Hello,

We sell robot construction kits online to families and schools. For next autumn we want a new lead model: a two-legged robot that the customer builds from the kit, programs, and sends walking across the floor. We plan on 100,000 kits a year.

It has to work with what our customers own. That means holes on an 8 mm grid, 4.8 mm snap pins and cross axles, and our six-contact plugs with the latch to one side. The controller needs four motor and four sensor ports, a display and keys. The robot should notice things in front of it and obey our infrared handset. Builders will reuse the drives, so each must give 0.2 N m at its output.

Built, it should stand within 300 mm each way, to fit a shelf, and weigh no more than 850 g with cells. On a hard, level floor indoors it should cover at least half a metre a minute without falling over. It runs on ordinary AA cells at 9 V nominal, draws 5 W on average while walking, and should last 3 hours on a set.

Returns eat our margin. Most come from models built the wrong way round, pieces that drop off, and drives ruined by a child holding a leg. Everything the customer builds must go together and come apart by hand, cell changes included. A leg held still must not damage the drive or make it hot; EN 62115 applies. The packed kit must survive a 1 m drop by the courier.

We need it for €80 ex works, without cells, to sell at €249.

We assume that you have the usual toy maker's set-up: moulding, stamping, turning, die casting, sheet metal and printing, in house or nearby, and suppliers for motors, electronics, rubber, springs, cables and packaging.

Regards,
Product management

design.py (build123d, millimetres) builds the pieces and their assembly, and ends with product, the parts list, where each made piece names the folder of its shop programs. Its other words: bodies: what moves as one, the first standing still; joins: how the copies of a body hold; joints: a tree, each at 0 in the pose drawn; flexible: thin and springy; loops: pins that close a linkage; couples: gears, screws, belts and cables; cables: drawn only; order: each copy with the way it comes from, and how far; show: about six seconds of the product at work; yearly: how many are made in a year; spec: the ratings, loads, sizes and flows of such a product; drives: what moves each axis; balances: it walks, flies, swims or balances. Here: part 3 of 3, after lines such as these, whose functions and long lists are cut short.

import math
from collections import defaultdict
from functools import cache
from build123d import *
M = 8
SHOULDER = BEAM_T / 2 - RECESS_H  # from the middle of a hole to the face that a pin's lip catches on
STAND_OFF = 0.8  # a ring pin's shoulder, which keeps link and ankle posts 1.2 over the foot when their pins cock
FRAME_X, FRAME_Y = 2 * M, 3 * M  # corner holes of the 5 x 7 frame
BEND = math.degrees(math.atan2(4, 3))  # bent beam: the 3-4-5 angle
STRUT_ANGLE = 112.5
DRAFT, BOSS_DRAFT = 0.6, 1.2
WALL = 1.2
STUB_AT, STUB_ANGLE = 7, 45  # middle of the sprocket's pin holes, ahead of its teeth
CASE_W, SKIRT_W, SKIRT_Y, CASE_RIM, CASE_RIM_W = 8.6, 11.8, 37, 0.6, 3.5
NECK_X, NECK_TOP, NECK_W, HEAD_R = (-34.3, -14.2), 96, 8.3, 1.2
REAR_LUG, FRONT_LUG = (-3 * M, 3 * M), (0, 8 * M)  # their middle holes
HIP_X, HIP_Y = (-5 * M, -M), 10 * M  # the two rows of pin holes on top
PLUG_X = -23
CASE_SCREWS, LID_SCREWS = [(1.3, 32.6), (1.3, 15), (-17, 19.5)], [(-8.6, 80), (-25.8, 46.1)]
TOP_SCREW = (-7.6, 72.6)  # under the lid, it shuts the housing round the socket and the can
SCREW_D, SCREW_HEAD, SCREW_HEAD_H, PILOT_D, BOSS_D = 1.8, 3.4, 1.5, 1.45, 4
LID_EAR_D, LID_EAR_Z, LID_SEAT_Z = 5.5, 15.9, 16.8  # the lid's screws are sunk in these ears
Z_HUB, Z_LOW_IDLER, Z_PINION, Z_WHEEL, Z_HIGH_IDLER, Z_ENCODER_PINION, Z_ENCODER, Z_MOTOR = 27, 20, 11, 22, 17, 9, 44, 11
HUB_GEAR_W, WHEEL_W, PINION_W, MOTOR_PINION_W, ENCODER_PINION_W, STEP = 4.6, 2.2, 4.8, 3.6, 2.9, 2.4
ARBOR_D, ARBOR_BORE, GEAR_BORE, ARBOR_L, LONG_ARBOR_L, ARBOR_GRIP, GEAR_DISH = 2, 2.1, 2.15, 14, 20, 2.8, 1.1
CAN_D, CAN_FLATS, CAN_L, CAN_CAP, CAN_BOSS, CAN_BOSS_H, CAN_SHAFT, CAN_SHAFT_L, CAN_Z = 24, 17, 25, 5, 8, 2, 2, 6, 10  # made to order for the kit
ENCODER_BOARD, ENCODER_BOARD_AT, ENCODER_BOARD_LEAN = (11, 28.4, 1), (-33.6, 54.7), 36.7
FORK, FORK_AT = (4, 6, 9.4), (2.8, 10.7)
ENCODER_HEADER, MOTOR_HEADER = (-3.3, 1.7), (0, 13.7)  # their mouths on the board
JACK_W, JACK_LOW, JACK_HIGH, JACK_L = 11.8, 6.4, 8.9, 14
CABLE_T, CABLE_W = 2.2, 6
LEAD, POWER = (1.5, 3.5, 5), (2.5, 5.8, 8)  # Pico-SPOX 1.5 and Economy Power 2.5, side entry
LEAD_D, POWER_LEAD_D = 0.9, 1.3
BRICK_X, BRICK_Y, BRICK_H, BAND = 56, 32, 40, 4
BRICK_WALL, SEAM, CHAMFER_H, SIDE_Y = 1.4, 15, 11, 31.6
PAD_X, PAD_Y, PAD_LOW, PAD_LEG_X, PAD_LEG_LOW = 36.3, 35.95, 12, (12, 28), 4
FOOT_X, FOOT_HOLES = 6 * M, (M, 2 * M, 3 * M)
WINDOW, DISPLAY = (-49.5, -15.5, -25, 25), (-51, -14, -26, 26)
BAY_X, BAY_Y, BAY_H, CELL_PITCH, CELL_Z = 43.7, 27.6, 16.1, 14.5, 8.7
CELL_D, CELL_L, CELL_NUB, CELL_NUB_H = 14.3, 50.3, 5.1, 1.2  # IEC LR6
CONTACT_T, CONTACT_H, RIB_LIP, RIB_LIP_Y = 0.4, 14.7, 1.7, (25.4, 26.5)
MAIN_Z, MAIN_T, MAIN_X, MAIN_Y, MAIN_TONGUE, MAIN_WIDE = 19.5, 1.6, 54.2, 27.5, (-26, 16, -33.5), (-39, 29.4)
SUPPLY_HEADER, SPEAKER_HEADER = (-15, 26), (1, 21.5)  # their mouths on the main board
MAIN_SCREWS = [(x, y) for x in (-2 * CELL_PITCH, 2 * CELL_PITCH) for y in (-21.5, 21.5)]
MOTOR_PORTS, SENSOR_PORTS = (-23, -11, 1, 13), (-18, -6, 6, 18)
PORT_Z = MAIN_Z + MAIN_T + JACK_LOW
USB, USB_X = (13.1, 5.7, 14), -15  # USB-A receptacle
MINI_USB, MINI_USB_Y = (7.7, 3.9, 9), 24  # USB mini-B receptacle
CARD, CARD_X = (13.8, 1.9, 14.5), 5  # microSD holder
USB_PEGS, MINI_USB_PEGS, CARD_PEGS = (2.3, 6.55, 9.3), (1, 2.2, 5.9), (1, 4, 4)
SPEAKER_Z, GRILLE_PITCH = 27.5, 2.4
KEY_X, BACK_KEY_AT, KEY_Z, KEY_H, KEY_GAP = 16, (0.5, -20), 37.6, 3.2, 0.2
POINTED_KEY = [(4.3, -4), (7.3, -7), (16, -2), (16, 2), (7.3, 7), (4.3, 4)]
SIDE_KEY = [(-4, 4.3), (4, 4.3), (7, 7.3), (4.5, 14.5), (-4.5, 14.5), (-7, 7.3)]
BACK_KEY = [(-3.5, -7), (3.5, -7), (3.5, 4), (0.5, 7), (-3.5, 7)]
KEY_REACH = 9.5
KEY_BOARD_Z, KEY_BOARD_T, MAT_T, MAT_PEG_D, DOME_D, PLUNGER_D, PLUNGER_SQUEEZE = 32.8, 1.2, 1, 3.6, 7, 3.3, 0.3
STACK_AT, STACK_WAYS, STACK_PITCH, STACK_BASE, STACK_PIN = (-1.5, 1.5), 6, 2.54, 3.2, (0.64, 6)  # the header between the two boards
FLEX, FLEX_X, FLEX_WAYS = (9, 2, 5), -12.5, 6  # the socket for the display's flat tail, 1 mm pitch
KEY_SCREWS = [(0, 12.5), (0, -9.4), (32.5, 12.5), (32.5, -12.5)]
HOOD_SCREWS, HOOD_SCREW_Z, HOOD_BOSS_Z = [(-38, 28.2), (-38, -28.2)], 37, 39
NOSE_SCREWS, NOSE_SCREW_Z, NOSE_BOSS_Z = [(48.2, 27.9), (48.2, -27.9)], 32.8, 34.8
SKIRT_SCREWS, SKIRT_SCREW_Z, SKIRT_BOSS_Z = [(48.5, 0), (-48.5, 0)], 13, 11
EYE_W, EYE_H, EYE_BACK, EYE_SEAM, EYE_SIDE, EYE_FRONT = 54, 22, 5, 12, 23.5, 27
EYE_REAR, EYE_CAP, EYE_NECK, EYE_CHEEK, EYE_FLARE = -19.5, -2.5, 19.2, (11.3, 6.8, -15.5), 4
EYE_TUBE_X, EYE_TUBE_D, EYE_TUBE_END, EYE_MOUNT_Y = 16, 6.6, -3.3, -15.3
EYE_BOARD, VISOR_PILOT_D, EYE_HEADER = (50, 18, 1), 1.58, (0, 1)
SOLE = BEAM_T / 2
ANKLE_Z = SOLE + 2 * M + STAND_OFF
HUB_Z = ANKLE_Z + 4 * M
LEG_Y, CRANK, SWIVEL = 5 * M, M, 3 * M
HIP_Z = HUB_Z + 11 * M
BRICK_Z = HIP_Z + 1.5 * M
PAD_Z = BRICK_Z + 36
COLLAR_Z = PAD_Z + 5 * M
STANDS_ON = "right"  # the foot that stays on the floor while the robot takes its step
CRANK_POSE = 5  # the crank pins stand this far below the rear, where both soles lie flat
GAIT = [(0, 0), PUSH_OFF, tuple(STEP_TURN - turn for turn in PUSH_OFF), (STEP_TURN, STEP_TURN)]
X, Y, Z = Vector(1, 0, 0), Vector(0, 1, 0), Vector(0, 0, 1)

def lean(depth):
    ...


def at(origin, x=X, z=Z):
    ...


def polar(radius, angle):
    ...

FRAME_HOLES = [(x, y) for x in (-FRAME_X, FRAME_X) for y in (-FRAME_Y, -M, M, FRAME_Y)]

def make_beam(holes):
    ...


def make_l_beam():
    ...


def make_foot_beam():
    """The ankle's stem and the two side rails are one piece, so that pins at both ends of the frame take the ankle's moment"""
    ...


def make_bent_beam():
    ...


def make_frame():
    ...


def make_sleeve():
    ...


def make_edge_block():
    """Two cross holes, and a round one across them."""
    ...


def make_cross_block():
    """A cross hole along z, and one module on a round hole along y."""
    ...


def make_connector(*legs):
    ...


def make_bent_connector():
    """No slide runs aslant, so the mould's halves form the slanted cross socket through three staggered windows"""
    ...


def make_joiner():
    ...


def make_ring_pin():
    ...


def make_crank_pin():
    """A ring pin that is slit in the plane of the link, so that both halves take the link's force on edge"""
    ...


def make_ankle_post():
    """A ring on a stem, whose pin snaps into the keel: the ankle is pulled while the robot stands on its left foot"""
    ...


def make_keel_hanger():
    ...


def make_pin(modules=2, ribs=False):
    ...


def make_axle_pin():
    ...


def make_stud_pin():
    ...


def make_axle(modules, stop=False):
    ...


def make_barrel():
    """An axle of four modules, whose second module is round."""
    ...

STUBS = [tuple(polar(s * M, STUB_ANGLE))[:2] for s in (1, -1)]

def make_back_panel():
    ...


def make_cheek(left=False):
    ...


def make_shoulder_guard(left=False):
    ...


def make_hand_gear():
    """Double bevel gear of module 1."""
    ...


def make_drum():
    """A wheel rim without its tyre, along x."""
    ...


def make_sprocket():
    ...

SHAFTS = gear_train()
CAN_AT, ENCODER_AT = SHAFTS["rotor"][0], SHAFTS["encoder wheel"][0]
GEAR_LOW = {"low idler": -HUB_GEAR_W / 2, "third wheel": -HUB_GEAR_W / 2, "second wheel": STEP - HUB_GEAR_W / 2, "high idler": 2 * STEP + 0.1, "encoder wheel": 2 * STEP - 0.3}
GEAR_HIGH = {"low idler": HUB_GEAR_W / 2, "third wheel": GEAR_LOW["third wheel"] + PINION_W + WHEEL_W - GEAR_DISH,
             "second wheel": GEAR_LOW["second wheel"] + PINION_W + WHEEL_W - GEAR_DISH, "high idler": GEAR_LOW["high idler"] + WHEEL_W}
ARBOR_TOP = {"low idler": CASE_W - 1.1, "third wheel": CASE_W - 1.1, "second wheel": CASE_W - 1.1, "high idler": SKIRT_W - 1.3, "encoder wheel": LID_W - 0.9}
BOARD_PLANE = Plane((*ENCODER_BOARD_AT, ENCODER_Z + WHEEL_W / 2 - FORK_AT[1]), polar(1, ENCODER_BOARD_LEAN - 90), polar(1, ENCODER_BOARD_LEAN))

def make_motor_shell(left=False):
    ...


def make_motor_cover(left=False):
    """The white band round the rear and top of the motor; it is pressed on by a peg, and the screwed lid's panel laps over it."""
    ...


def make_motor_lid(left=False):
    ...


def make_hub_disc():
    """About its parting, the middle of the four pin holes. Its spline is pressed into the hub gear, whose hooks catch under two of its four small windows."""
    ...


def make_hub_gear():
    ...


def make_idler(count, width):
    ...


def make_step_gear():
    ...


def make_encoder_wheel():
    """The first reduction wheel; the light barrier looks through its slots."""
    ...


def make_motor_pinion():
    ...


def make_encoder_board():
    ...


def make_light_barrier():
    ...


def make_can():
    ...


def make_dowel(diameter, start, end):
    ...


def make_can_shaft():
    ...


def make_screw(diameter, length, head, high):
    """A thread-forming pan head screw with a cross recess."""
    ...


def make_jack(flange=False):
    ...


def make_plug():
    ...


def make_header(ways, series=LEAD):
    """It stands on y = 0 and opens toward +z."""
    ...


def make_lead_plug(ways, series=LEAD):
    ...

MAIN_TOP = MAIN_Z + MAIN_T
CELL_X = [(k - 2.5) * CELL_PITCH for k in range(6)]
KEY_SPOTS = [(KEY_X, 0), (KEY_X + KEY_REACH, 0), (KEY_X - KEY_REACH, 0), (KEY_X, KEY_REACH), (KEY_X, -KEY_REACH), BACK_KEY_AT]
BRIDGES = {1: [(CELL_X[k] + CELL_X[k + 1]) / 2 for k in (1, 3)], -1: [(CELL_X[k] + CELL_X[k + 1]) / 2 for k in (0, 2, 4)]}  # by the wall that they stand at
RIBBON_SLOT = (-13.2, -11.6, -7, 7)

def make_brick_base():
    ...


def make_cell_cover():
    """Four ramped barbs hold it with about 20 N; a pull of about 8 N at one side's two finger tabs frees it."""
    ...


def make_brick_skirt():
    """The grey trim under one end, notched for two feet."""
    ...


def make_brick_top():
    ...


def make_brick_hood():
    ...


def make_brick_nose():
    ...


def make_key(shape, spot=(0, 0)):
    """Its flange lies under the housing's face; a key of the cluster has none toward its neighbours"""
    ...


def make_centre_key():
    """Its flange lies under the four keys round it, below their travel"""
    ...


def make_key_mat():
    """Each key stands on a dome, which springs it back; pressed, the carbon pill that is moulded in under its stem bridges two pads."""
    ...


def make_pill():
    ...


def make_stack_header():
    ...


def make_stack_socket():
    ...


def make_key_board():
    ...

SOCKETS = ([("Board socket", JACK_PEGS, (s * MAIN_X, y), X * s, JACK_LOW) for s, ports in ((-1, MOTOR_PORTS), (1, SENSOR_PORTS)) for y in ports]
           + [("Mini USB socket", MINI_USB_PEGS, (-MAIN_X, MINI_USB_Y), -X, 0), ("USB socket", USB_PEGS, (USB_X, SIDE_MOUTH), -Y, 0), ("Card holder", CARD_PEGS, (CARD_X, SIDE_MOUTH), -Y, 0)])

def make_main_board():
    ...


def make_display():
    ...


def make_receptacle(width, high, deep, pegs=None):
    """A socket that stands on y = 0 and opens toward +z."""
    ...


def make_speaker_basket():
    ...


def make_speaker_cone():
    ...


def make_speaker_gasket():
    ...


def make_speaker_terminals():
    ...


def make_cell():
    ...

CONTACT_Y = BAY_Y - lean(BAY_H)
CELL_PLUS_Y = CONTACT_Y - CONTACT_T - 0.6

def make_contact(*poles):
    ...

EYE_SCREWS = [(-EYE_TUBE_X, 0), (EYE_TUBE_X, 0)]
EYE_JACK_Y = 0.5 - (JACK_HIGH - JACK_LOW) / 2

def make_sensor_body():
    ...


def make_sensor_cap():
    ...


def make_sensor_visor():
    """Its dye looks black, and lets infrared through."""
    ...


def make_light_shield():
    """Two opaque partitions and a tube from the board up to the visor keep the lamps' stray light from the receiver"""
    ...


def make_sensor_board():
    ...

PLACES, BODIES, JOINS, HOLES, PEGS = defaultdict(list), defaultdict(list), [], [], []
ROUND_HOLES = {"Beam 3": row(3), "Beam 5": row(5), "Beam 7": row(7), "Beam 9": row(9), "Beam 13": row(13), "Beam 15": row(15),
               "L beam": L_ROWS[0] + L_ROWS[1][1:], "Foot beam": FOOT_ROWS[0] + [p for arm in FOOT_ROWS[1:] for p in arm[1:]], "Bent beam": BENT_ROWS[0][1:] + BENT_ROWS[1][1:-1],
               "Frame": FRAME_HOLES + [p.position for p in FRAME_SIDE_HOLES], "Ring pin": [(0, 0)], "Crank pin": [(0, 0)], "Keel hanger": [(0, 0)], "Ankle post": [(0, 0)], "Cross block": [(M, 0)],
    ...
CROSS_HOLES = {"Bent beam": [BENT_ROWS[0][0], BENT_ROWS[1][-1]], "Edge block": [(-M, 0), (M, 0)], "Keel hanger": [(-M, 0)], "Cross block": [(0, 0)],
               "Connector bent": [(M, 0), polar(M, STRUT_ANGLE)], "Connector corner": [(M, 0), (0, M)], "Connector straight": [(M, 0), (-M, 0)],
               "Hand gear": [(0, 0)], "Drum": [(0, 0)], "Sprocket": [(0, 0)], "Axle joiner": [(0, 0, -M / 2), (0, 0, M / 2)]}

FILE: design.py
PIN_MODULES = {"Pin": (-0.5, 0.5), "Long pin": (-0.5, 0.5, 1.5), "Axle pin": (0.5,), "Stud pin": (0.5,), "Ring pin": (1 + STAND_OFF / M,), "Crank pin": (1,), "Keel hanger": (1,), "Ankle post": (2,)}
AXLE_MODULES = {"Axle pin": (-0.5,), "Axle 2": (0.5, 1.5), "Axle 3": (0.5, 1.5, 2.5), "Axle 8": (0.5, 1.5, 2.5, 4.25, 6.5, 7.5), "Barrel": (0.5,)}


def listed(table, piece):
    return [entry for kind, entries in table.items() if piece.startswith(kind) for entry in entries]


def numbers(vector):
    return [round(v, 4) for v in vector]


class Group:
    """Pieces that are put together aside, with places and directions in the group's own frame."""

    def __init__(self, name, base=Pos(), body="torso"):
        self.name, self.base, self.body, self.steps = name, base, body, []

    def point(self, place):
        return numbers((self.base * Pos(place)).position)

    def way(self, direction):
        return numbers(Vector(self.point(direction)) - self.base.position)

    def step(self, names, way, travel):
        self.steps.append({"put": names, "from": self.way(way), "travel": travel} if self.steps else {"put": names})

    def place(self, piece, place, body=None, **joins):
        place = self.base * place
        PLACES[piece].append(place)
        name = f"{piece}-{len(PLACES[piece])}"
        BODIES[body or self.body].append(name)
        JOINS.extend([name, other, how] for how, other in joins.items())
        for how, holes, pegs in (("snap", ROUND_HOLES, PIN_MODULES), ("press", CROSS_HOLES, AXLE_MODULES)):
            HOLES.extend((name, how, (place * Pos(Vector(p))).position) for p in listed(holes, piece))
            PEGS.extend((name, how, (place * Pos(k * M, 0)).position) for k in listed(pegs, piece))
        return name

    def put(self, piece, places, way=Z, travel=30, body=None, **joins):
        """One step: one copy, or several that come the same way."""
        names = [self.place(piece, place, body, **joins) for place in (places if isinstance(places, list) else [places])]
        self.step(names, way, travel)
        return names[0]

    def pins(self, piece, points, axis, way=None, body=None):
        """Pins with their collars at these points, pointing along axis, and pushed in that way unless told otherwise."""
        across = Y if abs(Vector(axis).Y) < 0.5 else Z
        return self.put(piece, [at(p, axis, across) for p in points], way or -Vector(axis), 20, body)

    def lead_plug(self, header, plug, board, mouth, way, up=Z):
        """Solders a header on the board, and gives the step that pushes its plug in."""
        place = at(mouth, up.cross(way), way)
        socket = self.put(header, place, up, solder=board)

        def plug_in(group):
            seen = group.base.inverse() * self.base * place
            group.put(plug, seen, Plane(seen).z_dir, 6, press=socket)

        return plug_in

    def take(self, group, way=Z, travel=40, beside=()):
        self.steps.append({"group": group.name, "steps": group.steps})
        step = {"put": ["@" + group.name, *beside]}
        self.steps.append({**step, "from": self.way(way), "travel": travel} if len(self.steps) > 1 else step)


JOINTS, LOOPS, COUPLES, DRIVES, CABLES = [], [], [], [], []


def hinge(name, on, moves, group, point, axis, **more):
    JOINTS.append({"name": name, "type": "hinge", "on": on, "moves": moves, "at": group.point(point), "axis": group.way(axis), **more})


def cable(group, diameter, colour, points, start, end):
    ways = [Vector(start), *(Vector(b) - Vector(a) for a, b in zip(points, points[2:])), Vector(end)]
    CABLES.append({"d": diameter, "finish": colour, "through": [["torso", group.point(p), group.way(w.normalized())] for p, w in zip(points, ways)]})


def flat_cable(group, points, start, end):
    """The flat six-core cable as three twin strands side by side; each point has the direction of the cable's width"""
    for k in (-1, 0, 1):
        cable(group, CABLE_T, "black rubber", [Vector(p) + Vector(wide).normalized() * k * (CABLE_W - CABLE_T) / 2 for p, wide in points], start, end)


def motor(side, y):
    unit = Group(f"{side} motor", at((0, y, HUB_Z), X, -Y))
    shell = unit.put("Motor shell left", Pos())
    for name, top in ARBOR_TOP.items():  # a light press stands the arbors up; blind seats at both ends keep them in
        piece, length = ("Arbor", ARBOR_L) if name in GEAR_HIGH else ("Long arbor", LONG_ARBOR_L)
        unit.put(piece, Pos(*SHAFTS[name][0], top - length), press=shell)

    def wheel(name, low):
        return Pos(*SHAFTS[name][0], low) * Rot(0, 0, SHAFTS[name][1])

    # All teeth, the arbors and the hub's journal get a synthetic grease for plastics; the housing's seam keeps it in
    gears = {"hub": unit.put("Hub gear", Rot(0, 0, CRANK_POSE), body=f"{side} hub")}
    for name, piece in zip(GEAR_HIGH, ("Low idler", "Step gear", "Step gear", "High idler")):
        gears[name] = unit.put(piece, wheel(name, GEAR_LOW[name]), body=f"{side} {name}")
    jack = unit.put("Panel socket", at((PLUG_X, NECK_TOP, 0), -Z, Y))
    right_shell = unit.put("Motor shell right", Pos())
    unit.put("Long screw", [Pos(*p, CASE_W - WALL - 0.2) for p in CASE_SCREWS])
    unit.put("Top screw", Pos(*TOP_SCREW, SKIRT_W))
    encoder, face = Group(f"{side} encoder", unit.base * BOARD_PLANE.location), ENCODER_BOARD[2]
    board = encoder.put("Encoder board", Pos())
    encoder.put("Light barrier", Pos(FORK_AT[0], -FORK_AT[1], face), solder=board)
    plug_motor = encoder.lead_plug("Lead header 2", "Lead plug 2", board, (*MOTOR_HEADER, face), Y)
    plug_socket = encoder.lead_plug("Lead header 6", "Lead plug 6", board, (*ENCODER_HEADER, face), -X)
    plug_socket(encoder)  # the socket's leads reach out of the housing
    gears["encoder wheel"] = unit.place("Encoder wheel", wheel("encoder wheel", GEAR_LOW["encoder wheel"]), f"{side} encoder wheel")
    unit.take(encoder, beside=[gears["encoder wheel"]])
    unit.put("Motor cover right", Pos(), press=right_shell)  # it also keeps the encoder board in its grooves
    unit.put("Motor lid right", Pos())
    unit.put("Lid screw", [Pos(*p, LID_SEAT_Z) for p in LID_SCREWS])
    drive = Group(f"{side} can motor", unit.base)
    can, shaft = drive.place("Can motor", Pos(*CAN_AT, CAN_Z)), drive.place("Can motor shaft", wheel("rotor", CAN_Z), f"{side} rotor")
    drive.step([can, shaft], Z, 40)
    gears["rotor"] = drive.put("Motor pinion", wheel("rotor", CAN_Z + CAN_BOSS_H + 0.1), body=f"{side} rotor", press=shaft)
    unit.take(drive, -Z)
    plug_motor(unit)
    unit.put("Motor cover left", Pos(), -Z, press=shell)
    unit.put("Motor lid left", Pos(), -Z)
    unit.put("Lid screw", [at((*p, -LID_SEAT_Z), X, -Z) for p in LID_SCREWS], -Z)
    for s in (1, -1):
        unit.put("Hub disc", at((0, 0, s * M), polar(s, CRANK_POSE), Z * s), Z * s, body=f"{side} hub", press=gears["hub"], snap=gears["hub"])

    hinge(f"{side} hub", "torso", f"{side} hub", unit, (0, 0, 0), Z)
    for before, name in zip(["hub", *SHAFTS], SHAFTS):
        hinge(f"{side} {name}", "torso", f"{side} {name}", unit, (*SHAFTS[name][0], 0), Z)
        COUPLES.append({"follows": f"{side} {name}", "drive": f"{side} {before}", "ratio": SHAFTS[name][2], "between": [gears[name], gears[before]]})
    # 7900 rpm free and 0.012 N m stalled at 9 V, through 48:1 at 70 % when greased: 165 rpm and 0.4 N m at the hub
    DRIVES.append({"joint": f"{side} hub", "by": [can, shaft], "rated": 0.2, "peak": 0.4, "speed": 990, "brake": False})

    def on_board(x, y):
        return BOARD_PLANE.from_local_coords((x, y, face + LEAD[1] / 2))

    for k in range(6):  # socket to board, in a slack bow
        z, end = 1.2 * k - 3, on_board(ENCODER_HEADER[0] - LEAD[0], ENCODER_HEADER[1] - (k - 2.5) * LEAD[0])
        bow = [(-30.5, 80, z - 2), (-35.6, 74.5, z - 6.5), (-37.2, 69, z - 6), (-36.6, 64, end.Z - 2)]
        cable(unit, LEAD_D, "grey plastic", [(PLUG_X - 2, NECK_TOP - JACK_L, z), *bow, end], (-1, -0.7, 0), BOARD_PLANE.x_dir)
    tab = CAN_Z - CAN_L - 1.8
    for s, colour, bow in ((-1, "red plastic", [(-29.8, 57.5, -15.6), (-27.5, 61.5, tab), (-30, 65.5, tab)]), (1, "black plastic", [(-28.8, 55, -15.6), (-21, 55, tab), (-15.5, 61, tab)])):
        cable(unit, LEAD_D, colour, [on_board(s * LEAD[0] / 2, MOTOR_HEADER[1] + LEAD[0]), *bow, (CAN_AT[0] + s * CAN_D / 3, CAN_AT[1] - 1.2, tab)], -Z, Y)
    return unit, jack


CRANK_PIN = -polar(CRANK, CRANK_POSE)  # in x and z from the hub
TWIST = math.degrees(math.asin(CRANK_PIN.X / SWIVEL))


def foot(side, y, out):
    sole = Group(f"{side} foot", Pos(0, y, SOLE) * Rot(0, 0, TWIST), f"{side} foot")

    def edge_block(x, y, way):
        sole.pins("Axle pin blue", [(x + dx, y + way * 3.5 * M, 0) for dx in (-M, M)], Y * -way)
        sole.put("Edge block", at((x, y + way * 4 * M, 0), X, Y), Y * way)

    sole.put("Frame", Pos())
    for s in (1, -1):
        sole.pins("Pin black", [(s * 2.5 * M, y, 0) for y in (0, out * 2 * M)], X * -s)
        sole.put("Frame", Pos(s * 5 * M, out * 2 * M), X * s)
        edge_block(s * 5 * M, out * 2 * M, out)
    edge_block(0, 0, -out)
    sole.pins("Pin black", [(x, y, M / 2) for x, y in FRAME_HOLES if abs(y) > M or x < 0], -Z)
    sole.put("Foot beam", Pos(-FRAME_X, 0, M))
    return sole

def keel(side, y):
    """The beam under the hub, with the ankle's ring between two posts"""
    bar_z, base = ANKLE_Z + 2 * M, Pos(0, y, 0)
    ankle = Group(f"{side} ankle", base)
    ankle.put("Ring pin", at((0, 0, ANKLE_Z), -Z, X), body=f"{side} ankle")
    ankle.pins("Long pin", [(-M / 2, 0, ANKLE_Z)], X)
    for s in (1, -1):
        ankle.put("Ankle post", at((s * M, 0, ANKLE_Z), Z, X), X * s)
    hung = Group(f"{side} keel", base)
    hung.put("Beam 7 black", Pos(-3 * M, 0, bar_z))
    hung.take(ankle, -Z)
    ends = (-3 * M, 3 * M)
    hung.put("Keel hanger", [at((x, 0, HUB_Z - M), -Z, Y) for x in ends])
    hung.pins("Long pin", [(x, -M / 2, HUB_Z - M) for x in ends], Y)
    hung.pins("Axle 3", [(x, -1.5 * M, HUB_Z) for x in ends], Y)
    return hung


def leg(side, y, out):
    """Both legs are alike, with the link on the right; only the toe and heel frames and the hip pins change sides."""
    limb, (unit, jack) = Group(f"{side} leg", Pos(0, y, 0)), motor(side, y)
    knee, lug, rear, front = HUB_Z + 3 * M, HUB_Z + FRONT_LUG[1] - M, -3 * M, 3 * M
    limb.take(unit)
    limb.pins("Long pin", [(rear, -M / 2, knee + z) for z in (-M, M)], Y)
    limb.put("Beam 7 black", at((rear, M, HUB_Z - M), Z, Y), Y)
    limb.take(keel(side, y), -Y)
    limb.put("Beam 7 black", at((rear, -M, HUB_Z - M), Z, Y), -Y)
    limb.put("L beam", at((front, M, knee), -X, Y), Y)
    brace = Group(f"{side} brace", limb.base)
    brace.put("Beam 7 grey", at((0, 0, lug), Vector(front, 0, knee - lug), Y))
    limb.take(brace, Vector(4, 0, 3).normalized())
    limb.pins("Long pin", [(front, -M / 2, knee)], Y)
    limb.pins("Long pin", [(0, -out * 1.5 * M, lug)], Y * out)
    limb.pins("Pin black", [(0, -out * 1.5 * M, lug + 2 * M)], Y * out)
    limb.put("L beam", at((front, -M, knee), -X, Y), -Y)
    for s in (1, -1):
        limb.pins("Pin black", [(x, s * 1.5 * M, knee) for x in (rear, M, 2 * M)], Y * -s)
        limb.put("Beam 7 grey", at((rear, s * 2 * M, knee), X, Y), Y * s)

    top = Vector(CRANK_PIN.X, -2 * M, HUB_Z + CRANK_PIN.Y)
    low = Vector(CRANK_PIN.X, -SWIVEL * math.cos(math.radians(TWIST)), ANKLE_Z)
    link = Group(f"{side} link", limb.base, f"{side} link")
    link.put("Beam 5 black", at(top + X * M, low - top, X))
    link.put("Crank pin", at(top, Y, X), -X, body=f"{side} crank ring")
    link.put("Ring pin", at(low, -Z, X), -X, body=f"{side} foot ring")
    link.pins("Long pin", [top - X * M / 2, low - X * M / 2], X)
    link.put("Beam 5 black", at(top - X * M, low - top, X), -X)
    limb.take(link, -Y)
    limb.take(foot(side, y, out), -Z)

    # These pivots have no range of their own: the loop bounds them, to a roll of -21 to 18 degrees and a twist of 19.5 each way
    hinge(f"{side} crank pin", f"{side} hub", f"{side} crank ring", limb, top, -Y)
    hinge(f"{side} link top", f"{side} crank ring", f"{side} link", limb, top, X)
    hinge(f"{side} link bottom", f"{side} link", f"{side} foot ring", limb, low, X)
    for name, bodies, z, axis in (("roll", ["torso", f"{side} ankle"], ANKLE_Z, X), ("twist", [f"{side} ankle", f"{side} foot"], ANKLE_Z - M, Z)):
        hinge(f"{side} ankle {name}", *(bodies[::-1] if side == STANDS_ON else bodies), limb, (0, 0, z), axis)
    for end in (-SHOULDER, SHOULDER):  # the foot ring's pin, at both ends of its bore
        LOOPS.append({"between": [f"{side} foot ring", f"{side} foot"], "at": limb.point(low - Z * (M + STAND_OFF + end)), "axis": [0, 0, 1]})
    return limb, jack


def controller():
    brick = Group("controller", Pos(0, 0, BRICK_Z))
    top = brick.put("Controller top", Pos())
    brick.put("Controller nose", Pos(), travel=40)
    brick.put("Short screw", [at((*p, NOSE_SCREW_Z), X, -Z) for p in NOSE_SCREWS], -Z)
    brick.put("Display", Pos(0, 0, BRICK_H))
    brick.put("Controller hood", Pos(), travel=40)
    brick.put("Short screw", [at((*p, HOOD_SCREW_Z), X, -Z) for p in HOOD_SCREWS], -Z)
    wall = Vector(0, math.cos(math.radians(DRAFT)), math.sin(math.radians(DRAFT)))
    speaker_y = PAD_Y - BRICK_WALL - lean(SPEAKER_Z - SEAM)
    speaker = [brick.place(f"Speaker {part}", at((0, speaker_y, SPEAKER_Z), -X, wall)) for part in ("gasket", "basket", "cone", "terminals")]
    JOINS.append([speaker[0], top, "glue"])
    brick.steps.append({"put": speaker, "path": [[0, -8, 0], [0, 0, -30]]})
    keypad, mat_z = Group("keypad", brick.base), KEY_BOARD_Z + KEY_BOARD_T
    mat = keypad.put("Key mat", Pos(0, 0, mat_z))
    keypad.put("Key pill", [Pos(*p, mat_z) for p in KEY_SPOTS], -Z, overmould=mat)
    for piece, turns in (("Centre key", [0]), ("Pointed key", [0, 180]), ("Side key", [0, 180])):
        keypad.put(piece, [Pos(KEY_X, 0, KEY_Z) * Rot(0, 0, turn) for turn in turns], press=mat)
    keypad.put("Back key", Pos(*BACK_KEY_AT, KEY_Z), press=mat)
    brick.take(keypad, -Z)
    keys = Group("key board", brick.base)
    board = keys.put("Key board", Pos(0, 0, KEY_BOARD_Z))
    keys.put("Flex socket", at((FLEX_X, 0, KEY_BOARD_Z), Y, -X), -Z, solder=board)
    keys.put("Stack socket", Pos(*STACK_AT, MAIN_TOP), -Z, solder=board)
    brick.take(keys, -Z)
    brick.put("Key board screw", [at((*p, KEY_BOARD_Z), X, -Z) for p in KEY_SCREWS], -Z)  # then the display's tail is pushed into its socket from below
    main = Group("main board", brick.base)
    board = main.put("Main board", Pos(0, 0, MAIN_Z))
    for piece, _, mouth, way, high in SOCKETS:
        main.put(piece, at((*mouth, MAIN_TOP + high), Z.cross(way), way), solder=board)
    main.put("Stack header", Pos(*STACK_AT, MAIN_TOP), solder=board)
    main.lead_plug("Lead header 2", "Lead plug 2", board, (*SPEAKER_HEADER, MAIN_TOP), -Y)(main)  # both are plugged in while the shells lie open side by side
    main.lead_plug("Supply header", "Supply plug", board, (*SUPPLY_HEADER, MAIN_TOP), Y)(main)
    lower = Group("controller base", brick.base)
    base = lower.put("Controller base", Pos())
    lower.put("Controller skirt", [Pos(), Rot(0, 0, 180)], -Z)
    lower.put("Short screw", [Pos(*p, SKIRT_SCREW_Z) for p in SKIRT_SCREWS])

    def contacts(places, s):
        return [at((x, s * CONTACT_Y, CELL_Z), X * s, Y * -s) for x in places]

    # Six cells in series: the first has its plus pole to the left, and each next one lies the other way round
    lower.put("Bridge contact", contacts(BRIDGES[1], 1), -Z, snap=base)
    lower.put("Reversed bridge contact", contacts(BRIDGES[-1], -1), -Z, snap=base)
    lower.put("Plus contact", contacts(CELL_X[:1], 1), -Z)  # the supply plug's leads are soldered to these two tags, on the open base
    lower.put("Minus contact", contacts(CELL_X[-1:], 1), -Z)
    brick.take(main, -Z)
    brick.take(lower, -Z)
    brick.put("Case screw", [at((*p, BAY_H), X, -Z) for p in MAIN_SCREWS], -Z)
    for k, x in enumerate(CELL_X):
        brick.put("Cell", at((x, (-1) ** k * (CELL_PLUS_Y - CELL_L), CELL_Z), X, Y * (-1) ** k), -Z)
    brick.put("Cell cover", Pos(), -Z, snap=base)

    # Leads inside the controller, with slack for plugging
    roof = (BAY_H + WALL + MAIN_Z) / 2
    for s, colour, bow, run, tag in ((-1, "red plastic", (-18.5, 32.8), [(-22, 29), (-22.5, 20), (-28, 14.5), (-35, 18)], CELL_X[0]),
                                     (1, "black plastic", (-13, 33), [(-11.5, 29), (-7, 21), (10, 17), (31, 15.5), (36, 20)], CELL_X[-1])):
        start = (SUPPLY_HEADER[0] + s * POWER[0] / 2, SUPPLY_HEADER[1] + POWER[0], MAIN_TOP + POWER[1] / 2)
        cable(brick, POWER_LEAD_D, colour, [start, (*bow, MAIN_TOP), *((*p, roof) for p in run), (tag, CONTACT_Y - CONTACT_T, roof)], Y, Y)
    for s in (1, -1):
        x, y, z = SPEAKER_HEADER[0] + s * LEAD[0] / 2, SPEAKER_HEADER[1] - LEAD[0], MAIN_TOP + LEAD[1] / 2
        cable(brick, LEAD_D, "red plastic", [(s, speaker_y - 3.3, SPEAKER_Z - 6.1), (x, 28.4, 24.5), (x, 23, 28.5), (x, 15, 29.5), (x, 11.5, 26), (x, 15, z), (x, y, z)], (0, -1, 0.6), Y)
    slot_x, flex_z = (RIBBON_SLOT[0] + RIBBON_SLOT[1]) / 2, KEY_BOARD_Z - FLEX[1] / 2
    for y in (k - (FLEX_WAYS - 1) / 2 for k in range(FLEX_WAYS)):
        tail = [(DISPLAY[1], BRICK_H + 1.5), (slot_x, BRICK_H - 0.7), (-14.5, 36.8), (-19, 34.5), (-17, flex_z), (FLEX_X + FLEX[2] * 0.65, flex_z)]
        cable(brick, 0.3, "orange plastic", [(x, y, z) for x, z in tail], X, X)
    return brick


def sensor():
    head = Group("sensor", at((0, 0, COLLAR_Z - EYE_MOUNT_Y), Y, X))
    body = head.put("Sensor body", Pos())
    jack = head.put("Panel socket", at((0, EYE_JACK_Y, EYE_REAR), -X, -Z), -Z)
    head.put("Sensor cap", Pos(), -Z, snap=body)
    circuit, back = Group("sensor board", head.base), EYE_SEAM - EYE_BOARD[2]
    board = circuit.put("Sensor board", Pos(0, 0, back))
    circuit.lead_plug("Lead header 6", "Lead plug 6", board, (*EYE_HEADER, back), Y, -Z)(circuit)
    head.take(circuit)
    head.put("Light shield", Pos())
    head.put("Sensor visor", Pos())
    head.put("Long screw", [at((*p, EYE_BACK + 0.5), X, -Z) for p in EYE_SCREWS], -Z)
    for x in ((k - 2.5) * LEAD[0] for k in range(6)):  # socket to board, folded in the neck
        fold = [(-4, EYE_REAR + JACK_L), (-4, -1.5), (3, 1), (7.2, 4.5), (5.8, 8.6), (EYE_HEADER[1] + LEAD[0], back - LEAD[1] / 2)]
        cable(head, LEAD_D, "grey plastic", [(x, y, z) for y, z in fold], Z, -Y)
    return head, jack


def chin():
    guard, ring = Group("chin guard"), Vector(3 * M, 0, COLLAR_Z)
    up = Vector(math.cos(math.radians(STRUT_ANGLE)), 0, math.sin(math.radians(STRUT_ANGLE)))
    low, ahead = ring - up * 4 * M, up.cross(Y)
    guard.put("Connector straight", at(low, Y, ahead))
    for s in (1, -1):
        side = Y * s * 3 * M
        guard.put("Axle 2", at(low + Y * s * M / 2, Y * s, ahead), Y * s)
        guard.put("Connector corner", at(low + side, up, ahead * -s), Y * s)
        guard.put("Axle 3", at(low + side + up * M / 2, up, Y), up)
        guard.put("Sleeve", at(low + side + up * 2 * M, Y, up), up)
        guard.put("Connector bent", at(ring + side, -X, -Y), up)
        guard.pins("Stud pin", [ring + side - Y * M / 2], Y)
    return guard


def collar():
    ring, (head, jack) = Group("collar", Pos(0, 0, COLLAR_Z)), sensor()
    ring.take(head)
    ring.pins("Long pin", [(x, -M / 2, 0) for x in (-2 * M, 0)], Y)
    for s in (1, -1):
        ring.put("Frame", at((-2 * M, s * 3 * M, 0), Y), Y * s)
    ring.pins("Pin black", [(-5 * M, s * M, -M / 2) for s in (1, -1)] + [(x, s * 5 * M, -M / 2) for s in (1, -1) for x in (-M, M)], Z)
    ring.put("Back panel", at((-5 * M, 0, -2 * M), Y, X), -Z)
    for piece, s in (("Cheek right", -1), ("Cheek left", 1)):
        ring.put(piece, at((0, s * 5 * M, -M), X, -Y), -Z)
    ring.pins("Axle pin blue", [(1.5 * M, s * 3 * M, 0) for s in (1, -1)], -X)
    ring.take(chin(), X)
    return ring, jack


def arm(side, s):
    down = Vector(math.sin(math.radians(BEND)), 0, -math.cos(math.radians(BEND)))
    aim = down.rotate(Axis.Y, -BEND)
    shoulder = Vector(4 * M, s * 5 * M, PAD_Z - 3 * M)
    elbow, up, out = shoulder + down * 6 * M, aim.cross(Y), Y * s * M
    hand = Group(f"{side} hand", at(elbow + up * M, aim, up))
    hand.put("Cross block", at((M, 0, 0), -Z, X))
    hand.put("Axle 8", Pos(M / 2, 0, 0), -X, 70)
    hand.put("Cross block", at((2 * M, 0, 0), -Z, X), X, 70)
    hand.put("Hand gear", at((3 * M, 0, 0), Y, X), X, 60)
    hand.put("Drum", Pos(4.75 * M, 0, 0), X, 50)
    hand.put("Sprocket", at((7 * M, 0, 0), Y, X), X)
    hand.put("Axle joiner", at((8.5 * M, 0, 0), Y, X), X)
    hand.put("Barrel", Pos(8.5 * M, 0, 0), X)
    hand.pins("Pin tan", [(7.5 * M + STUB_AT, *p) for p in STUBS], -X)
    limb = Group(f"{side} arm")
    limb.put("Bent beam", at(elbow + out, down, -Y))
    limb.pins("Pin black", [elbow + out / 2 + aim * M], Y * s)
    limb.put("Axle pin blue", at(elbow + out / 2 + aim * 2 * M, Y * -s, up), Y * -s)
    limb.take(hand, Y * -s)
    limb.pins("Pin black", [shoulder + out / 2 + down * k * M for k in (1, 5)], Y * s)
    limb.put("Bent beam", at(shoulder, -down, Y), Y * -s)
    return limb


def plug(group, *sockets):
    for socket in sockets:
        piece, number = socket.split("-")
        place = PLACES[piece][int(number) - 1]
        group.put("Plug", place, Plane(place).z_dir, 12, snap=socket)


def robot():
    whole, jacks = Group("robot"), {}
    right, jacks["right"] = leg("right", -LEG_Y, -1)
    whole.take(right)
    whole.put("Frame", at((0, 0, HUB_Z + FRONT_LUG[1]), Z, X), Y)
    left, jacks["left"] = leg("left", LEG_Y, 1)
    whole.take(left, Y, 60)
    plug(whole, *jacks.values())
    whole.pins("Pin black", [(x, s * y, HIP_Z - M / 2) for x in HIP_X for s in (1, -1) for y in (LEG_Y - M, LEG_Y + M)] + [(0, s * 2 * M, HIP_Z - M / 2) for s in (1, -1)], -Z)
    whole.put("Beam 13", [at((x, -6 * M, HIP_Z), Y) for x in HIP_X])
    whole.put("Beam 9", at((0, -4 * M, HIP_Z), Y))
    rails = (-3 * M, -M, M, 3 * M)
    whole.pins("Pin black", [(x, y, HIP_Z + M / 2) for x in HIP_X for y in rails], -Z)
    whole.put("Beam 15", [Pos(-7 * M, y, HIP_Z + M) for y in rails])
    # To change the cells, unplug both motor cables at the controller and pull the upper body off these four pins, one end at a time, with about 35 N
    whole.pins("Pin black", [(s * FOOT_X, y, BRICK_Z) for s in (1, -1) for y in (rails[0], rails[-1])], Z, way=Z)
    whole.take(controller(), travel=60)
    post = -4 * M
    for s in (1, -1):
        whole.pins("Pin black", [(post, s * 4.5 * M, PAD_Z - 2 * M)], Y * -s)
        whole.put("Beam 5 grey", at((post, s * 5 * M, PAD_Z - 2 * M), Z, Y), Y * s)
        whole.pins("Long pin", [(post, s * 5.5 * M, PAD_Z)], Y * -s)
        whole.pins("Pin black", [(post, s * 5.5 * M, PAD_Z + k * M) for k in (-1, 1, 2)], Y * -s)
        whole.put("Beam 3", at((post, s * 6 * M, PAD_Z - 2 * M), Z, Y), Y * s)
    ring, jacks["head"] = collar()
    for s in (1, -1):
        ring.pins("Pin black", [(x, s * 5.5 * M, 0) for x in (post, post + 2 * M)], Y * -s)
    whole.put("L beam", at((post, -6 * M, COLLAR_Z), X, -Y), -Y)
    whole.take(ring, Y, 120)
    whole.put("L beam", at((post, 6 * M, COLLAR_Z), X, -Y), Y)
    for side, s in (("right", -1), ("left", 1)):
        whole.pins("Axle pin blue", [(4 * M, s * 4.5 * M, PAD_Z - M)], Y * -s)
        whole.pins("Pin black", [(x, s * 4.5 * M, PAD_Z + z) for x, z in ((4 * M, -2 * M), (4 * M, 0), (2 * M, 0))], Y * -s)
        whole.take(arm(side, s), Y * s, 60)
        whole.put(f"Shoulder guard {side}", at((0, s * 5 * M, PAD_Z), X, -Y), Y * s, 40)

    # Plugs: the right motor goes to port B, the left to port D, and the head to port 2
    plug(whole, jacks["head"], "Board socket-2", "Board socket-4", "Board socket-6")
    port_z, top = BRICK_Z + PORT_Z, HUB_Z + NECK_TOP
    for s, port in ((-1, MOTOR_PORTS[1]), (1, MOTOR_PORTS[3])):
        arch = [((PLUG_X, 40, top), Y), ((-24.5, 41.5, 164), Y), ((-22, 43, 177), (0.3, 1, 0)), ((-11, 43, 184), (0, 1, -0.5)), ((0.5, 42, 179), (-0.5, 1, -0.3)),
                ((6, 41, 166), (-1, 1, 0)), ((8, 37, 150), (-1, 0.6, 0)), ((9.5, 28, 135), (-1, 0.5, 0.3)), ((5, 15, 124), (-0.5, 1, 0.3)), ((-10, 12, 123), Y), ((-35, 12, 129.3), Y)]
        tail = [(-47, 132.8), (-57.5, 139.3), (-64.5, 151), (-66, 165), (-63, 176.5), (-MAIN_X, port_z)]
        flat_cable(whole, [((x, s * y, z), (Vector(w).X * s, Vector(w).Y, Vector(w).Z * s)) for (x, y, z), w in arch] + [((x, port, z), Y) for x, z in tail], Z, X)
    eye_z, rail_z, port = COLLAR_Z - EYE_MOUNT_Y + EYE_JACK_Y, HIP_Z + M, SENSOR_PORTS[1]
    loop = [(EYE_REAR, 0, eye_z), (-45, 1, 244), (-66, 3, 238), (-83, 6, 225), (-93, 8, 206), (-93, 8, 184), (-84, 6, 164), (-70, 2, 152), (-52, 0, rail_z), (0, 0, rail_z),
            (54, 0, rail_z), (64, -1.5, 152), (70, -4, 164), (66.5, port, 176), (MAIN_X, port, port_z)]
    flat_cable(whole, [(p, Y) for p in loop], -X, -X)
    JOINS.extend([peg, hole, how] for peg, how, p in PEGS for hole, kind, q in HOLES if kind == how and hole != peg and (p - q).length < 0.2)
    return whole.steps


ORDER = robot()

if __name__ == "__main__":
    def copies(name, piece):
        return [place * piece for place in PLACES[name]]

    assembly = Compound(children=[
        *copies("Frame", make_frame()),  # Frame
        *copies("Beam 3", make_beam(3)),  # Beam 3
        *copies("Beam 5 black", make_beam(5)),  # Beam 5 black
        *copies("Beam 5 grey", make_beam(5)),  # Beam 5 grey
        *copies("Beam 7 black", make_beam(7)),  # Beam 7 black
        *copies("Beam 7 grey", make_beam(7)),  # Beam 7 grey
        *copies("Beam 9", make_beam(9)),  # Beam 9
        *copies("Beam 13", make_beam(13)),  # Beam 13
        *copies("Beam 15", make_beam(15)),  # Beam 15
        *copies("L beam", make_l_beam()),  # L beam
        *copies("Foot beam", make_foot_beam()),  # Foot beam
        *copies("Bent beam", make_bent_beam()),  # Bent beam
        *copies("Sleeve", make_sleeve()),  # Sleeve
        *copies("Edge block", make_edge_block()),  # Edge block
        *copies("Cross block", make_cross_block()),  # Cross block
        *copies("Connector straight", make_connector(0, 180)),  # Connector straight
        *copies("Connector corner", make_connector(0, 90)),  # Connector corner
        *copies("Connector bent", make_bent_connector()),  # Connector bent
        *copies("Axle joiner", make_joiner()),  # Axle joiner
        *copies("Ring pin", make_ring_pin()),  # Ring pin
        *copies("Crank pin", make_crank_pin()),  # Crank pin
        *copies("Keel hanger", make_keel_hanger()),  # Keel hanger
        *copies("Ankle post", make_ankle_post()),  # Ankle post
        *copies("Pin black", make_pin(2, ribs=True)),  # Pin black
        *copies("Pin tan", make_pin(2, ribs=True)),  # Pin tan
        *copies("Long pin", make_pin(3)),  # Long pin
        *copies("Axle pin blue", make_axle_pin()),  # Axle pin blue
        *copies("Stud pin", make_stud_pin()),  # Stud pin
        *copies("Axle 2", make_axle(2)),  # Axle 2
        *copies("Axle 3", make_axle(3)),  # Axle 3
        *copies("Axle 8", make_axle(8, stop=True)),  # Axle 8
        *copies("Barrel", make_barrel()),  # Barrel
        *copies("Back panel", make_back_panel()),  # Back panel
        *copies("Cheek right", make_cheek()),  # Cheek right
        *copies("Cheek left", make_cheek(left=True)),  # Cheek left
        *copies("Shoulder guard right", make_shoulder_guard()),  # Shoulder guard right
        *copies("Shoulder guard left", make_shoulder_guard(left=True)),  # Shoulder guard left
        *copies("Hand gear", make_hand_gear()),  # Hand gear
        *copies("Drum", make_drum()),  # Drum
        *copies("Sprocket", make_sprocket()),  # Sprocket
        *copies("Motor shell right", make_motor_shell()),  # Motor shell right
        *copies("Motor shell left", make_motor_shell(left=True)),  # Motor shell left
        *copies("Motor cover right", make_motor_cover()),  # Motor cover right
        *copies("Motor cover left", make_motor_cover(left=True)),  # Motor cover left
        *copies("Motor lid right", make_motor_lid()),  # Motor lid right
        *copies("Motor lid left", make_motor_lid(left=True)),  # Motor lid left
        *copies("Hub disc", make_hub_disc()),  # Hub disc
        *copies("Hub gear", make_hub_gear()),  # Hub gear
        *copies("Low idler", make_idler(Z_LOW_IDLER, HUB_GEAR_W)),  # Low idler
        *copies("High idler", make_idler(Z_HIGH_IDLER, WHEEL_W)),  # High idler
        *copies("Step gear", make_step_gear()),  # Step gear
        *copies("Encoder wheel", make_encoder_wheel()),  # Encoder wheel
        *copies("Motor pinion", make_motor_pinion()),  # Motor pinion
        *copies("Controller base", make_brick_base()),  # Controller base
        *copies("Controller top", make_brick_top()),  # Controller top
        *copies("Controller hood", make_brick_hood()),  # Controller hood
        *copies("Controller nose", make_brick_nose()),  # Controller nose
        *copies("Controller skirt", make_brick_skirt()),  # Controller skirt
        *copies("Cell cover", make_cell_cover()),  # Cell cover
        *copies("Centre key", make_centre_key()),  # Centre key
        *copies("Pointed key", make_key(POINTED_KEY, (KEY_REACH, 0))),  # Pointed key
        *copies("Side key", make_key(SIDE_KEY, (0, KEY_REACH))),  # Side key
        *copies("Back key", make_key(BACK_KEY)),  # Back key
        *copies("Key mat", make_key_mat()),  # Key mat
        *copies("Sensor body", make_sensor_body()),  # Sensor body
        *copies("Sensor cap", make_sensor_cap()),  # Sensor cap
        *copies("Sensor visor", make_sensor_visor()),  # Sensor visor
        *copies("Light shield", make_light_shield()),  # Light shield
        *copies("Main board", make_main_board()),  # Main board
        *copies("Key board", make_key_board()),  # Key board
        *copies("Encoder board", make_encoder_board()),  # Encoder board
        *copies("Sensor board", make_sensor_board()),  # Sensor board
        *copies("Can motor", make_can()),  # Can motor
        *copies("Can motor shaft", make_can_shaft()),  # Can motor shaft
        *copies("Arbor", make_dowel(ARBOR_D, 0, ARBOR_L)),  # Arbor
        *copies("Long arbor", make_dowel(ARBOR_D, 0, LONG_ARBOR_L)),  # Long arbor
        *copies("Light barrier", make_light_barrier()),  # Light barrier
        *copies("Key pill", make_pill()),  # Key pill
        *copies("Lid screw", make_screw(SCREW_D, 5, SCREW_HEAD, SCREW_HEAD_H)),  # Lid screw
        *copies("Short screw", make_screw(SCREW_D, 6, SCREW_HEAD, SCREW_HEAD_H)),  # Short screw
        *copies("Long screw", make_screw(SCREW_D, 12, SCREW_HEAD, SCREW_HEAD_H)),  # Long screw
        *copies("Top screw", make_screw(SCREW_D, 16, SCREW_HEAD, SCREW_HEAD_H)),  # Top screw
        *copies("Key board screw", make_screw(SCREW_D, 5.5, SCREW_HEAD, SCREW_HEAD_H)),  # Key board screw
        *copies("Case screw", make_screw(2.2, 11, 4.2, 1.8)),  # Case screw
        *copies("Panel socket", make_jack(flange=True)),  # Panel socket
        *copies("Board socket", make_jack()),  # Board socket
        *copies("Plug", make_plug()),  # Plug
        *copies("USB socket", make_receptacle(*USB, USB_PEGS)),  # USB socket
        *copies("Mini USB socket", make_receptacle(*MINI_USB, MINI_USB_PEGS)),  # Mini USB socket
        *copies("Card holder", make_receptacle(*CARD, CARD_PEGS)),  # Card holder
        *copies("Flex socket", make_receptacle(*FLEX)),  # Flex socket
        *copies("Stack header", make_stack_header()),  # Stack header
        *copies("Stack socket", make_stack_socket()),  # Stack socket
        *copies("Lead header 2", make_header(2)),  # Lead header 2
        *copies("Lead plug 2", make_lead_plug(2)),  # Lead plug 2
        *copies("Lead header 6", make_header(6)),  # Lead header 6
        *copies("Lead plug 6", make_lead_plug(6)),  # Lead plug 6
        *copies("Supply header", make_header(2, POWER)),  # Supply header
        *copies("Supply plug", make_lead_plug(2, POWER)),  # Supply plug
        *copies("Display", make_display()),  # Display
        *copies("Speaker basket", make_speaker_basket()),  # Speaker basket
        *copies("Speaker cone", make_speaker_cone()),  # Speaker cone
        *copies("Speaker gasket", make_speaker_gasket()),  # Speaker gasket
        *copies("Speaker terminals", make_speaker_terminals()),  # Speaker terminals
        *copies("Cell", make_cell()),  # Cell
        *copies("Bridge contact", make_contact("-", "+")),  # Bridge contact
        *copies("Reversed bridge contact", make_contact("+", "-")),  # Reversed bridge contact
        *copies("Plus contact", make_contact("+")),  # Plus contact
        *copies("Minus contact", make_contact("-")),  # Minus contact
    ])

GREY, DARK, BLACK, WHITE_PLASTIC, BLUE, TAN, RED = "#a3a7ad plastic", "#56595e plastic", "#141517 plastic", "#f4f3ee plastic", "#1560cf plastic", "#dfc795 plastic", "#c8141c plastic"
CAN = "small brushed DC motor, can 24 x 17 x 25, 2 mm shaft with a flat, 9 V, 7900 rpm, 1.8 A stalled, with a thermal cut-out at 80 C and two leads"
SPEAKER = "small loudspeaker 20 x 4, 32 ohm, 0.25 W"

product = {
    "name": "Two-motor walking robot from a construction kit",
    "yearly": 100000,  # the kit's number: the robot is pinned together from its mass-moulded pieces
    "pieces": {
        "Frame": {"folder": "frame", "material": "ABS", "finish": GREY},
        "Beam 3": {"folder": "beam_3", "material": "ABS", "finish": GREY},
        "Beam 5 black": {"folder": "beam_5", "material": "ABS", "finish": BLACK},
        "Beam 5 grey": {"folder": "beam_5", "material": "ABS", "finish": GREY},
        "Beam 7 black": {"folder": "beam_7", "material": "ABS", "finish": BLACK},
        "Beam 7 grey": {"folder": "beam_7", "material": "ABS", "finish": GREY},
        "Beam 9": {"folder": "beam_9", "material": "ABS", "finish": BLACK},
        "Beam 13": {"folder": "beam_13", "material": "ABS", "finish": BLACK},
        "Beam 15": {"folder": "beam_15", "material": "ABS", "finish": WHITE_PLASTIC},
        "L beam": {"folder": "l_beam", "material": "ABS", "finish": GREY},
        "Foot beam": {"folder": "foot_beam", "material": "ABS", "finish": BLACK},
        "Bent beam": {"folder": "bent_beam", "material": "ABS", "finish": DARK},
        "Sleeve": {"folder": "sleeve", "material": "ABS", "finish": GREY},
        "Edge block": {"folder": "edge_block", "material": "ABS", "finish": BLACK},
        "Cross block": {"folder": "cross_block", "material": "ABS", "finish": BLACK},
        "Connector straight": {"folder": "connector_straight", "material": "ABS", "finish": BLACK},
        "Connector corner": {"folder": "connector_corner", "material": "ABS", "finish": BLACK},
        "Connector bent": {"folder": "connector_bent", "material": "ABS", "finish": BLACK},
        "Axle joiner": {"folder": "axle_joiner", "material": "ABS", "finish": BLACK},
        "Ring pin": {"folder": "ring_pin", "material": "acetal (POM)", "finish": BLACK},
        "Crank pin": {"folder": "crank_pin", "material": "acetal (POM)", "finish": BLACK},
        "Keel hanger": {"folder": "keel_hanger", "material": "acetal (POM)", "finish": GREY},
        "Ankle post": {"folder": "ankle_post", "material": "PA6", "finish": BLACK},
        "Pin black": {"folder": "pin", "material": "acetal (POM)", "finish": BLACK},
        "Pin tan": {"folder": "pin", "material": "acetal (POM)", "finish": TAN},
        "Long pin": {"folder": "long_pin", "material": "acetal (POM)", "finish": BLUE},
        "Axle pin blue": {"folder": "axle_pin", "material": "acetal (POM)", "finish": BLUE},
        "Stud pin": {"folder": "stud_pin", "material": "acetal (POM)", "finish": GREY},
        "Axle 2": {"folder": "axle_2", "material": "acetal (POM)", "finish": BLACK},
        "Axle 3": {"folder": "axle_3", "material": "acetal (POM)", "finish": GREY},
        "Axle 8": {"folder": "axle_8", "material": "acetal (POM)", "finish": DARK},
        "Barrel": {"folder": "barrel", "material": "acetal (POM)", "finish": TAN},
        "Back panel": {"folder": "back_panel", "material": "ABS", "finish": BLACK},
        "Cheek right": {"folder": "cheek_right", "material": "ABS", "finish": WHITE_PLASTIC},
        "Cheek left": {"folder": "cheek_left", "material": "ABS", "finish": WHITE_PLASTIC},
        "Shoulder guard right": {"folder": "shoulder_guard_right", "material": "ABS", "finish": WHITE_PLASTIC},
        "Shoulder guard left": {"folder": "shoulder_guard_left", "material": "ABS", "finish": WHITE_PLASTIC},
        "Hand gear": {"folder": "hand_gear", "material": "PA6", "finish": BLACK},
        "Drum": {"folder": "drum", "material": "ABS", "finish": BLACK},
        "Sprocket": {"folder": "sprocket", "material": "ABS", "finish": BLACK},
        "Motor shell right": {"folder": "motor_shell_right", "material": "ABS", "finish": GREY},
        "Motor shell left": {"folder": "motor_shell_left", "material": "ABS", "finish": GREY},
        "Motor cover right": {"folder": "motor_cover_right", "material": "ABS", "finish": WHITE_PLASTIC},
        "Motor cover left": {"folder": "motor_cover_left", "material": "ABS", "finish": WHITE_PLASTIC},
        "Motor lid right": {"folder": "motor_lid_right", "material": "ABS", "finish": GREY},
        "Motor lid left": {"folder": "motor_lid_left", "material": "ABS", "finish": GREY},
        "Hub disc": {"folder": "hub_disc", "material": "ABS", "finish": RED},
        "Hub gear": {"folder": "hub_gear", "material": "acetal (POM)", "finish": BLACK},
        "Low idler": {"folder": "low_idler", "material": "PA6", "finish": TAN},
        "High idler": {"folder": "high_idler", "material": "PA6", "finish": TAN},
        "Step gear": {"folder": "step_gear", "material": "acetal (POM)", "finish": WHITE_PLASTIC},
        "Encoder wheel": {"folder": "encoder_wheel", "material": "acetal (POM)", "finish": BLACK},
        "Motor pinion": {"folder": "motor_pinion", "material": "PA6", "finish": TAN},
        "Controller base": {"folder": "controller_base", "material": "ABS", "finish": WHITE_PLASTIC},
        "Controller top": {"folder": "controller_top", "material": "ABS", "finish": WHITE_PLASTIC},
        "Controller hood": {"folder": "controller_hood", "material": "ABS", "finish": GREY},
        "Controller nose": {"folder": "controller_nose", "material": "ABS", "finish": GREY},
        "Controller skirt": {"folder": "controller_skirt", "material": "ABS", "finish": GREY},
        "Cell cover": {"folder": "cell_cover", "material": "ABS", "finish": GREY},
        "Centre key": {"folder": "centre_key", "material": "ABS", "finish": DARK},
        "Pointed key": {"folder": "pointed_key", "material": "ABS", "finish": GREY},
        "Side key": {"folder": "side_key", "material": "ABS", "finish": GREY},
        "Back key": {"folder": "back_key", "material": "ABS", "finish": GREY},
        "Key mat": {"folder": "key_mat", "material": "silicone", "finish": "grey rubber"},
        "Sensor body": {"folder": "sensor_body", "material": "ABS", "finish": GREY},
        "Sensor cap": {"folder": "sensor_cap", "material": "ABS", "finish": WHITE_PLASTIC},
        "Sensor visor": {"folder": "sensor_visor", "material": "PC", "finish": BLACK},
        "Light shield": {"folder": "light_shield", "material": "ABS", "finish": BLACK},
        "Main board": {"folder": "main_board", "material": "FR4", "finish": "green"},
        "Key board": {"folder": "key_board", "material": "FR4", "finish": "green"},
        "Encoder board": {"folder": "encoder_board", "material": "FR4", "finish": "green"},
        "Sensor board": {"folder": "sensor_board", "material": "FR4", "finish": "green"},
        "Can motor": {"bought": CAN, "material": "steel", "finish": "zinc steel", "grams": 34},
        "Can motor shaft": {"bought": CAN, "material": "steel", "finish": "steel", "grams": 0.7},
        "Arbor": {"bought": "ISO2338 2x14"},
        "Long arbor": {"bought": "ISO2338 2x20"},
        "Light barrier": {"bought": "forked light barrier, two channels, 3 mm gap, 5 V", "material": "PC", "finish": BLACK, "grams": 0.2},
        "Key pill": {"bought": "carbon pill for keypads, conductive silicone, 2.5 x 0.5, under 200 ohm", "material": "silicone", "finish": "black rubber", "grams": 0.003},
        "Lid screw": {"bought": "TAPPING 1.8x5", "finish": "blackened steel"},
        "Short screw": {"bought": "TAPPING 1.8x6", "finish": "blackened steel"},
        "Long screw": {"bought": "TAPPING 1.8x12", "finish": "blackened steel"},
        "Top screw": {"bought": "TAPPING 1.8x16", "finish": "blackened steel"},
        "Key board screw": {"bought": "TAPPING 1.8x5.5"},
        "Case screw": {"bought": "TAPPING 2.2x11"},
        "Panel socket": {"bought": "6P6C modular socket with flange and leads, offset latch, 2 A", "material": "PBT-GF30", "finish": DARK, "grams": 2},
        "Board socket": {"bought": "6P6C modular board socket with two pegs, offset latch, 2 A", "material": "PBT-GF30", "finish": DARK, "grams": 2},
        "Plug": {"bought": "6P6C modular plug, offset latch, crimped on flat six-core cable, 2 A", "material": "PC", "finish": "clear", "grams": 1},
        "USB socket": {"bought": "USB-A board socket", "material": "steel", "finish": "steel", "grams": 1.8},
        "Mini USB socket": {"bought": "USB mini-B board socket", "material": "steel", "finish": "steel", "grams": 0.7},
        "Card holder": {"bought": "microSD card holder", "material": "steel", "finish": "steel", "grams": 0.6},
        "Flex socket": {"bought": "FFC socket, 6 ways, 1 mm pitch", "material": "PBT-GF30", "finish": TAN, "grams": 0.2},
        "Stack header": {"bought": "board-to-board pin header, 2 x 6, 2.54 mm pitch, surface mount", "material": "PBT-GF30", "finish": BLACK, "grams": 0.7},
        "Stack socket": {"bought": "board-to-board socket strip, 2 x 6, 2.54 mm pitch, surface mount", "material": "PBT-GF30", "finish": BLACK, "grams": 1},
        "Lead header 2": {"bought": "Pico-SPOX header, 2 ways, side entry, 2.5 A", "material": "PA6", "finish": WHITE_PLASTIC, "grams": 0.1},
        "Lead plug 2": {"bought": "Pico-SPOX plug, 2 ways, crimped on its leads, 2.5 A", "material": "PA6", "finish": WHITE_PLASTIC, "grams": 0.1},
        "Lead header 6": {"bought": "Pico-SPOX header, 6 ways, side entry, 2.5 A", "material": "PA6", "finish": WHITE_PLASTIC, "grams": 0.2},
        "Lead plug 6": {"bought": "Pico-SPOX plug, 6 ways, crimped on its leads, 2.5 A", "material": "PA6", "finish": WHITE_PLASTIC, "grams": 0.2},
        "Supply header": {"bought": "Economy Power 2.5 header, 2 ways, side entry, 4.2 A", "material": "PA6", "finish": WHITE_PLASTIC, "grams": 0.4},
        "Supply plug": {"bought": "Economy Power 2.5 plug, 2 ways, crimped on its leads, 4.2 A", "material": "PA6", "finish": WHITE_PLASTIC, "grams": 0.3},
        "Display": {"bought": "graphic LCD module 178 x 128 with lens and ribbon, 3.3 V", "material": "glass", "finish": "#3c403c plastic", "grams": 12},
        "Speaker basket": {"bought": SPEAKER, "material": "zinc steel", "finish": "zinc steel", "grams": 2.4},
        "Speaker cone": {"bought": SPEAKER, "material": "paper or polyester film", "finish": "black", "grams": 0.08, "flexible": True},
        "Speaker gasket": {"bought": SPEAKER, "material": "grey board", "finish": "grey", "grams": 0.04},
        "Speaker terminals": {"bought": SPEAKER, "material": "epoxy board with solder pads", "finish": "green", "grams": 0.01},
        "Cell": {"bought": "CELL AA", "grams": 23},
        "Bridge contact": {"bought": "AA cell contact, double, snap-in, with spring left and button right", "material": "spring steel", "finish": "nickel", "grams": 1.2},
        "Reversed bridge contact": {"bought": "AA cell contact, double, snap-in, with button left and spring right", "material": "spring steel", "finish": "nickel", "grams": 1.2},
        "Plus contact": {"bought": "AA cell contact with button and solder tag", "material": "spring steel", "finish": "nickel", "grams": 0.5},
        "Minus contact": {"bought": "AA cell contact with spring and solder tag", "material": "spring steel", "finish": "nickel", "grams": 0.7},
    },
    "bodies": {f"{STANDS_ON} foot": BODIES[f"{STANDS_ON} foot"], **BODIES},
    "joins": JOINS,
    "joints": JOINTS,
    "loops": LOOPS,
    "couples": COUPLES,
    "drives": DRIVES,
    "balances": True,

    # 9 V, 3.6 A peak: six AA cells, the supply plug on the main board, a resettable fuse, then the bridge drivers and two step-down converters.
    # The centre key switches the converters on, and the processor holds them on until it is shut down; when off, converters and drivers sleep.
    # 5 V, 0.75 A: from one converter through a resettable fuse to the encoders, the head and the USB socket.
    # 3.3 V, 0.3 A: from the other, to processor, radio, keys, status lights and display.
    # Right motor (0.9 A at its rated torque, 1.8 A stalled): the bridge of port B, cores 1 and 2 of its flat cable, a resettable fuse that holds 1.1 A, and the
    # can's own thermal cut-out; the processor also cuts a motor whose encoder stands for 2 s. Its encoder: cores 3 to 6, to two interrupt inputs.
    # Left motor and encoder: the same on port D. Head: port 2, with 5 V, ground and a serial pair.
    # Keys, lights and display: the stack header under the key board. Speaker: two leads and a plug.
    # No brakes: the back key puts the bridge drivers to sleep, and so stops both motors.
    "cables": CABLES,
    "order": ORDER,
    "show": [{"move": {"right hub": -right, "left hub": -left}, "seconds": seconds}
             for step in (GAIT, GAIT[::-1], GAIT) for (right, left), seconds in zip(step[1:], (0.5, 1, 0.5))],
    # The watts are the mean in walking, where a hub gives 0.1 N m for a part of each turn; both hubs at their rated load take 17 W.
    "spec": {"grams": 760, "volts": 9, "watts": 5, "run_hours": 3, "loads": [{"joint": drive["joint"], "newton_metres": drive["rated"]} for drive in DRIVES]},
}
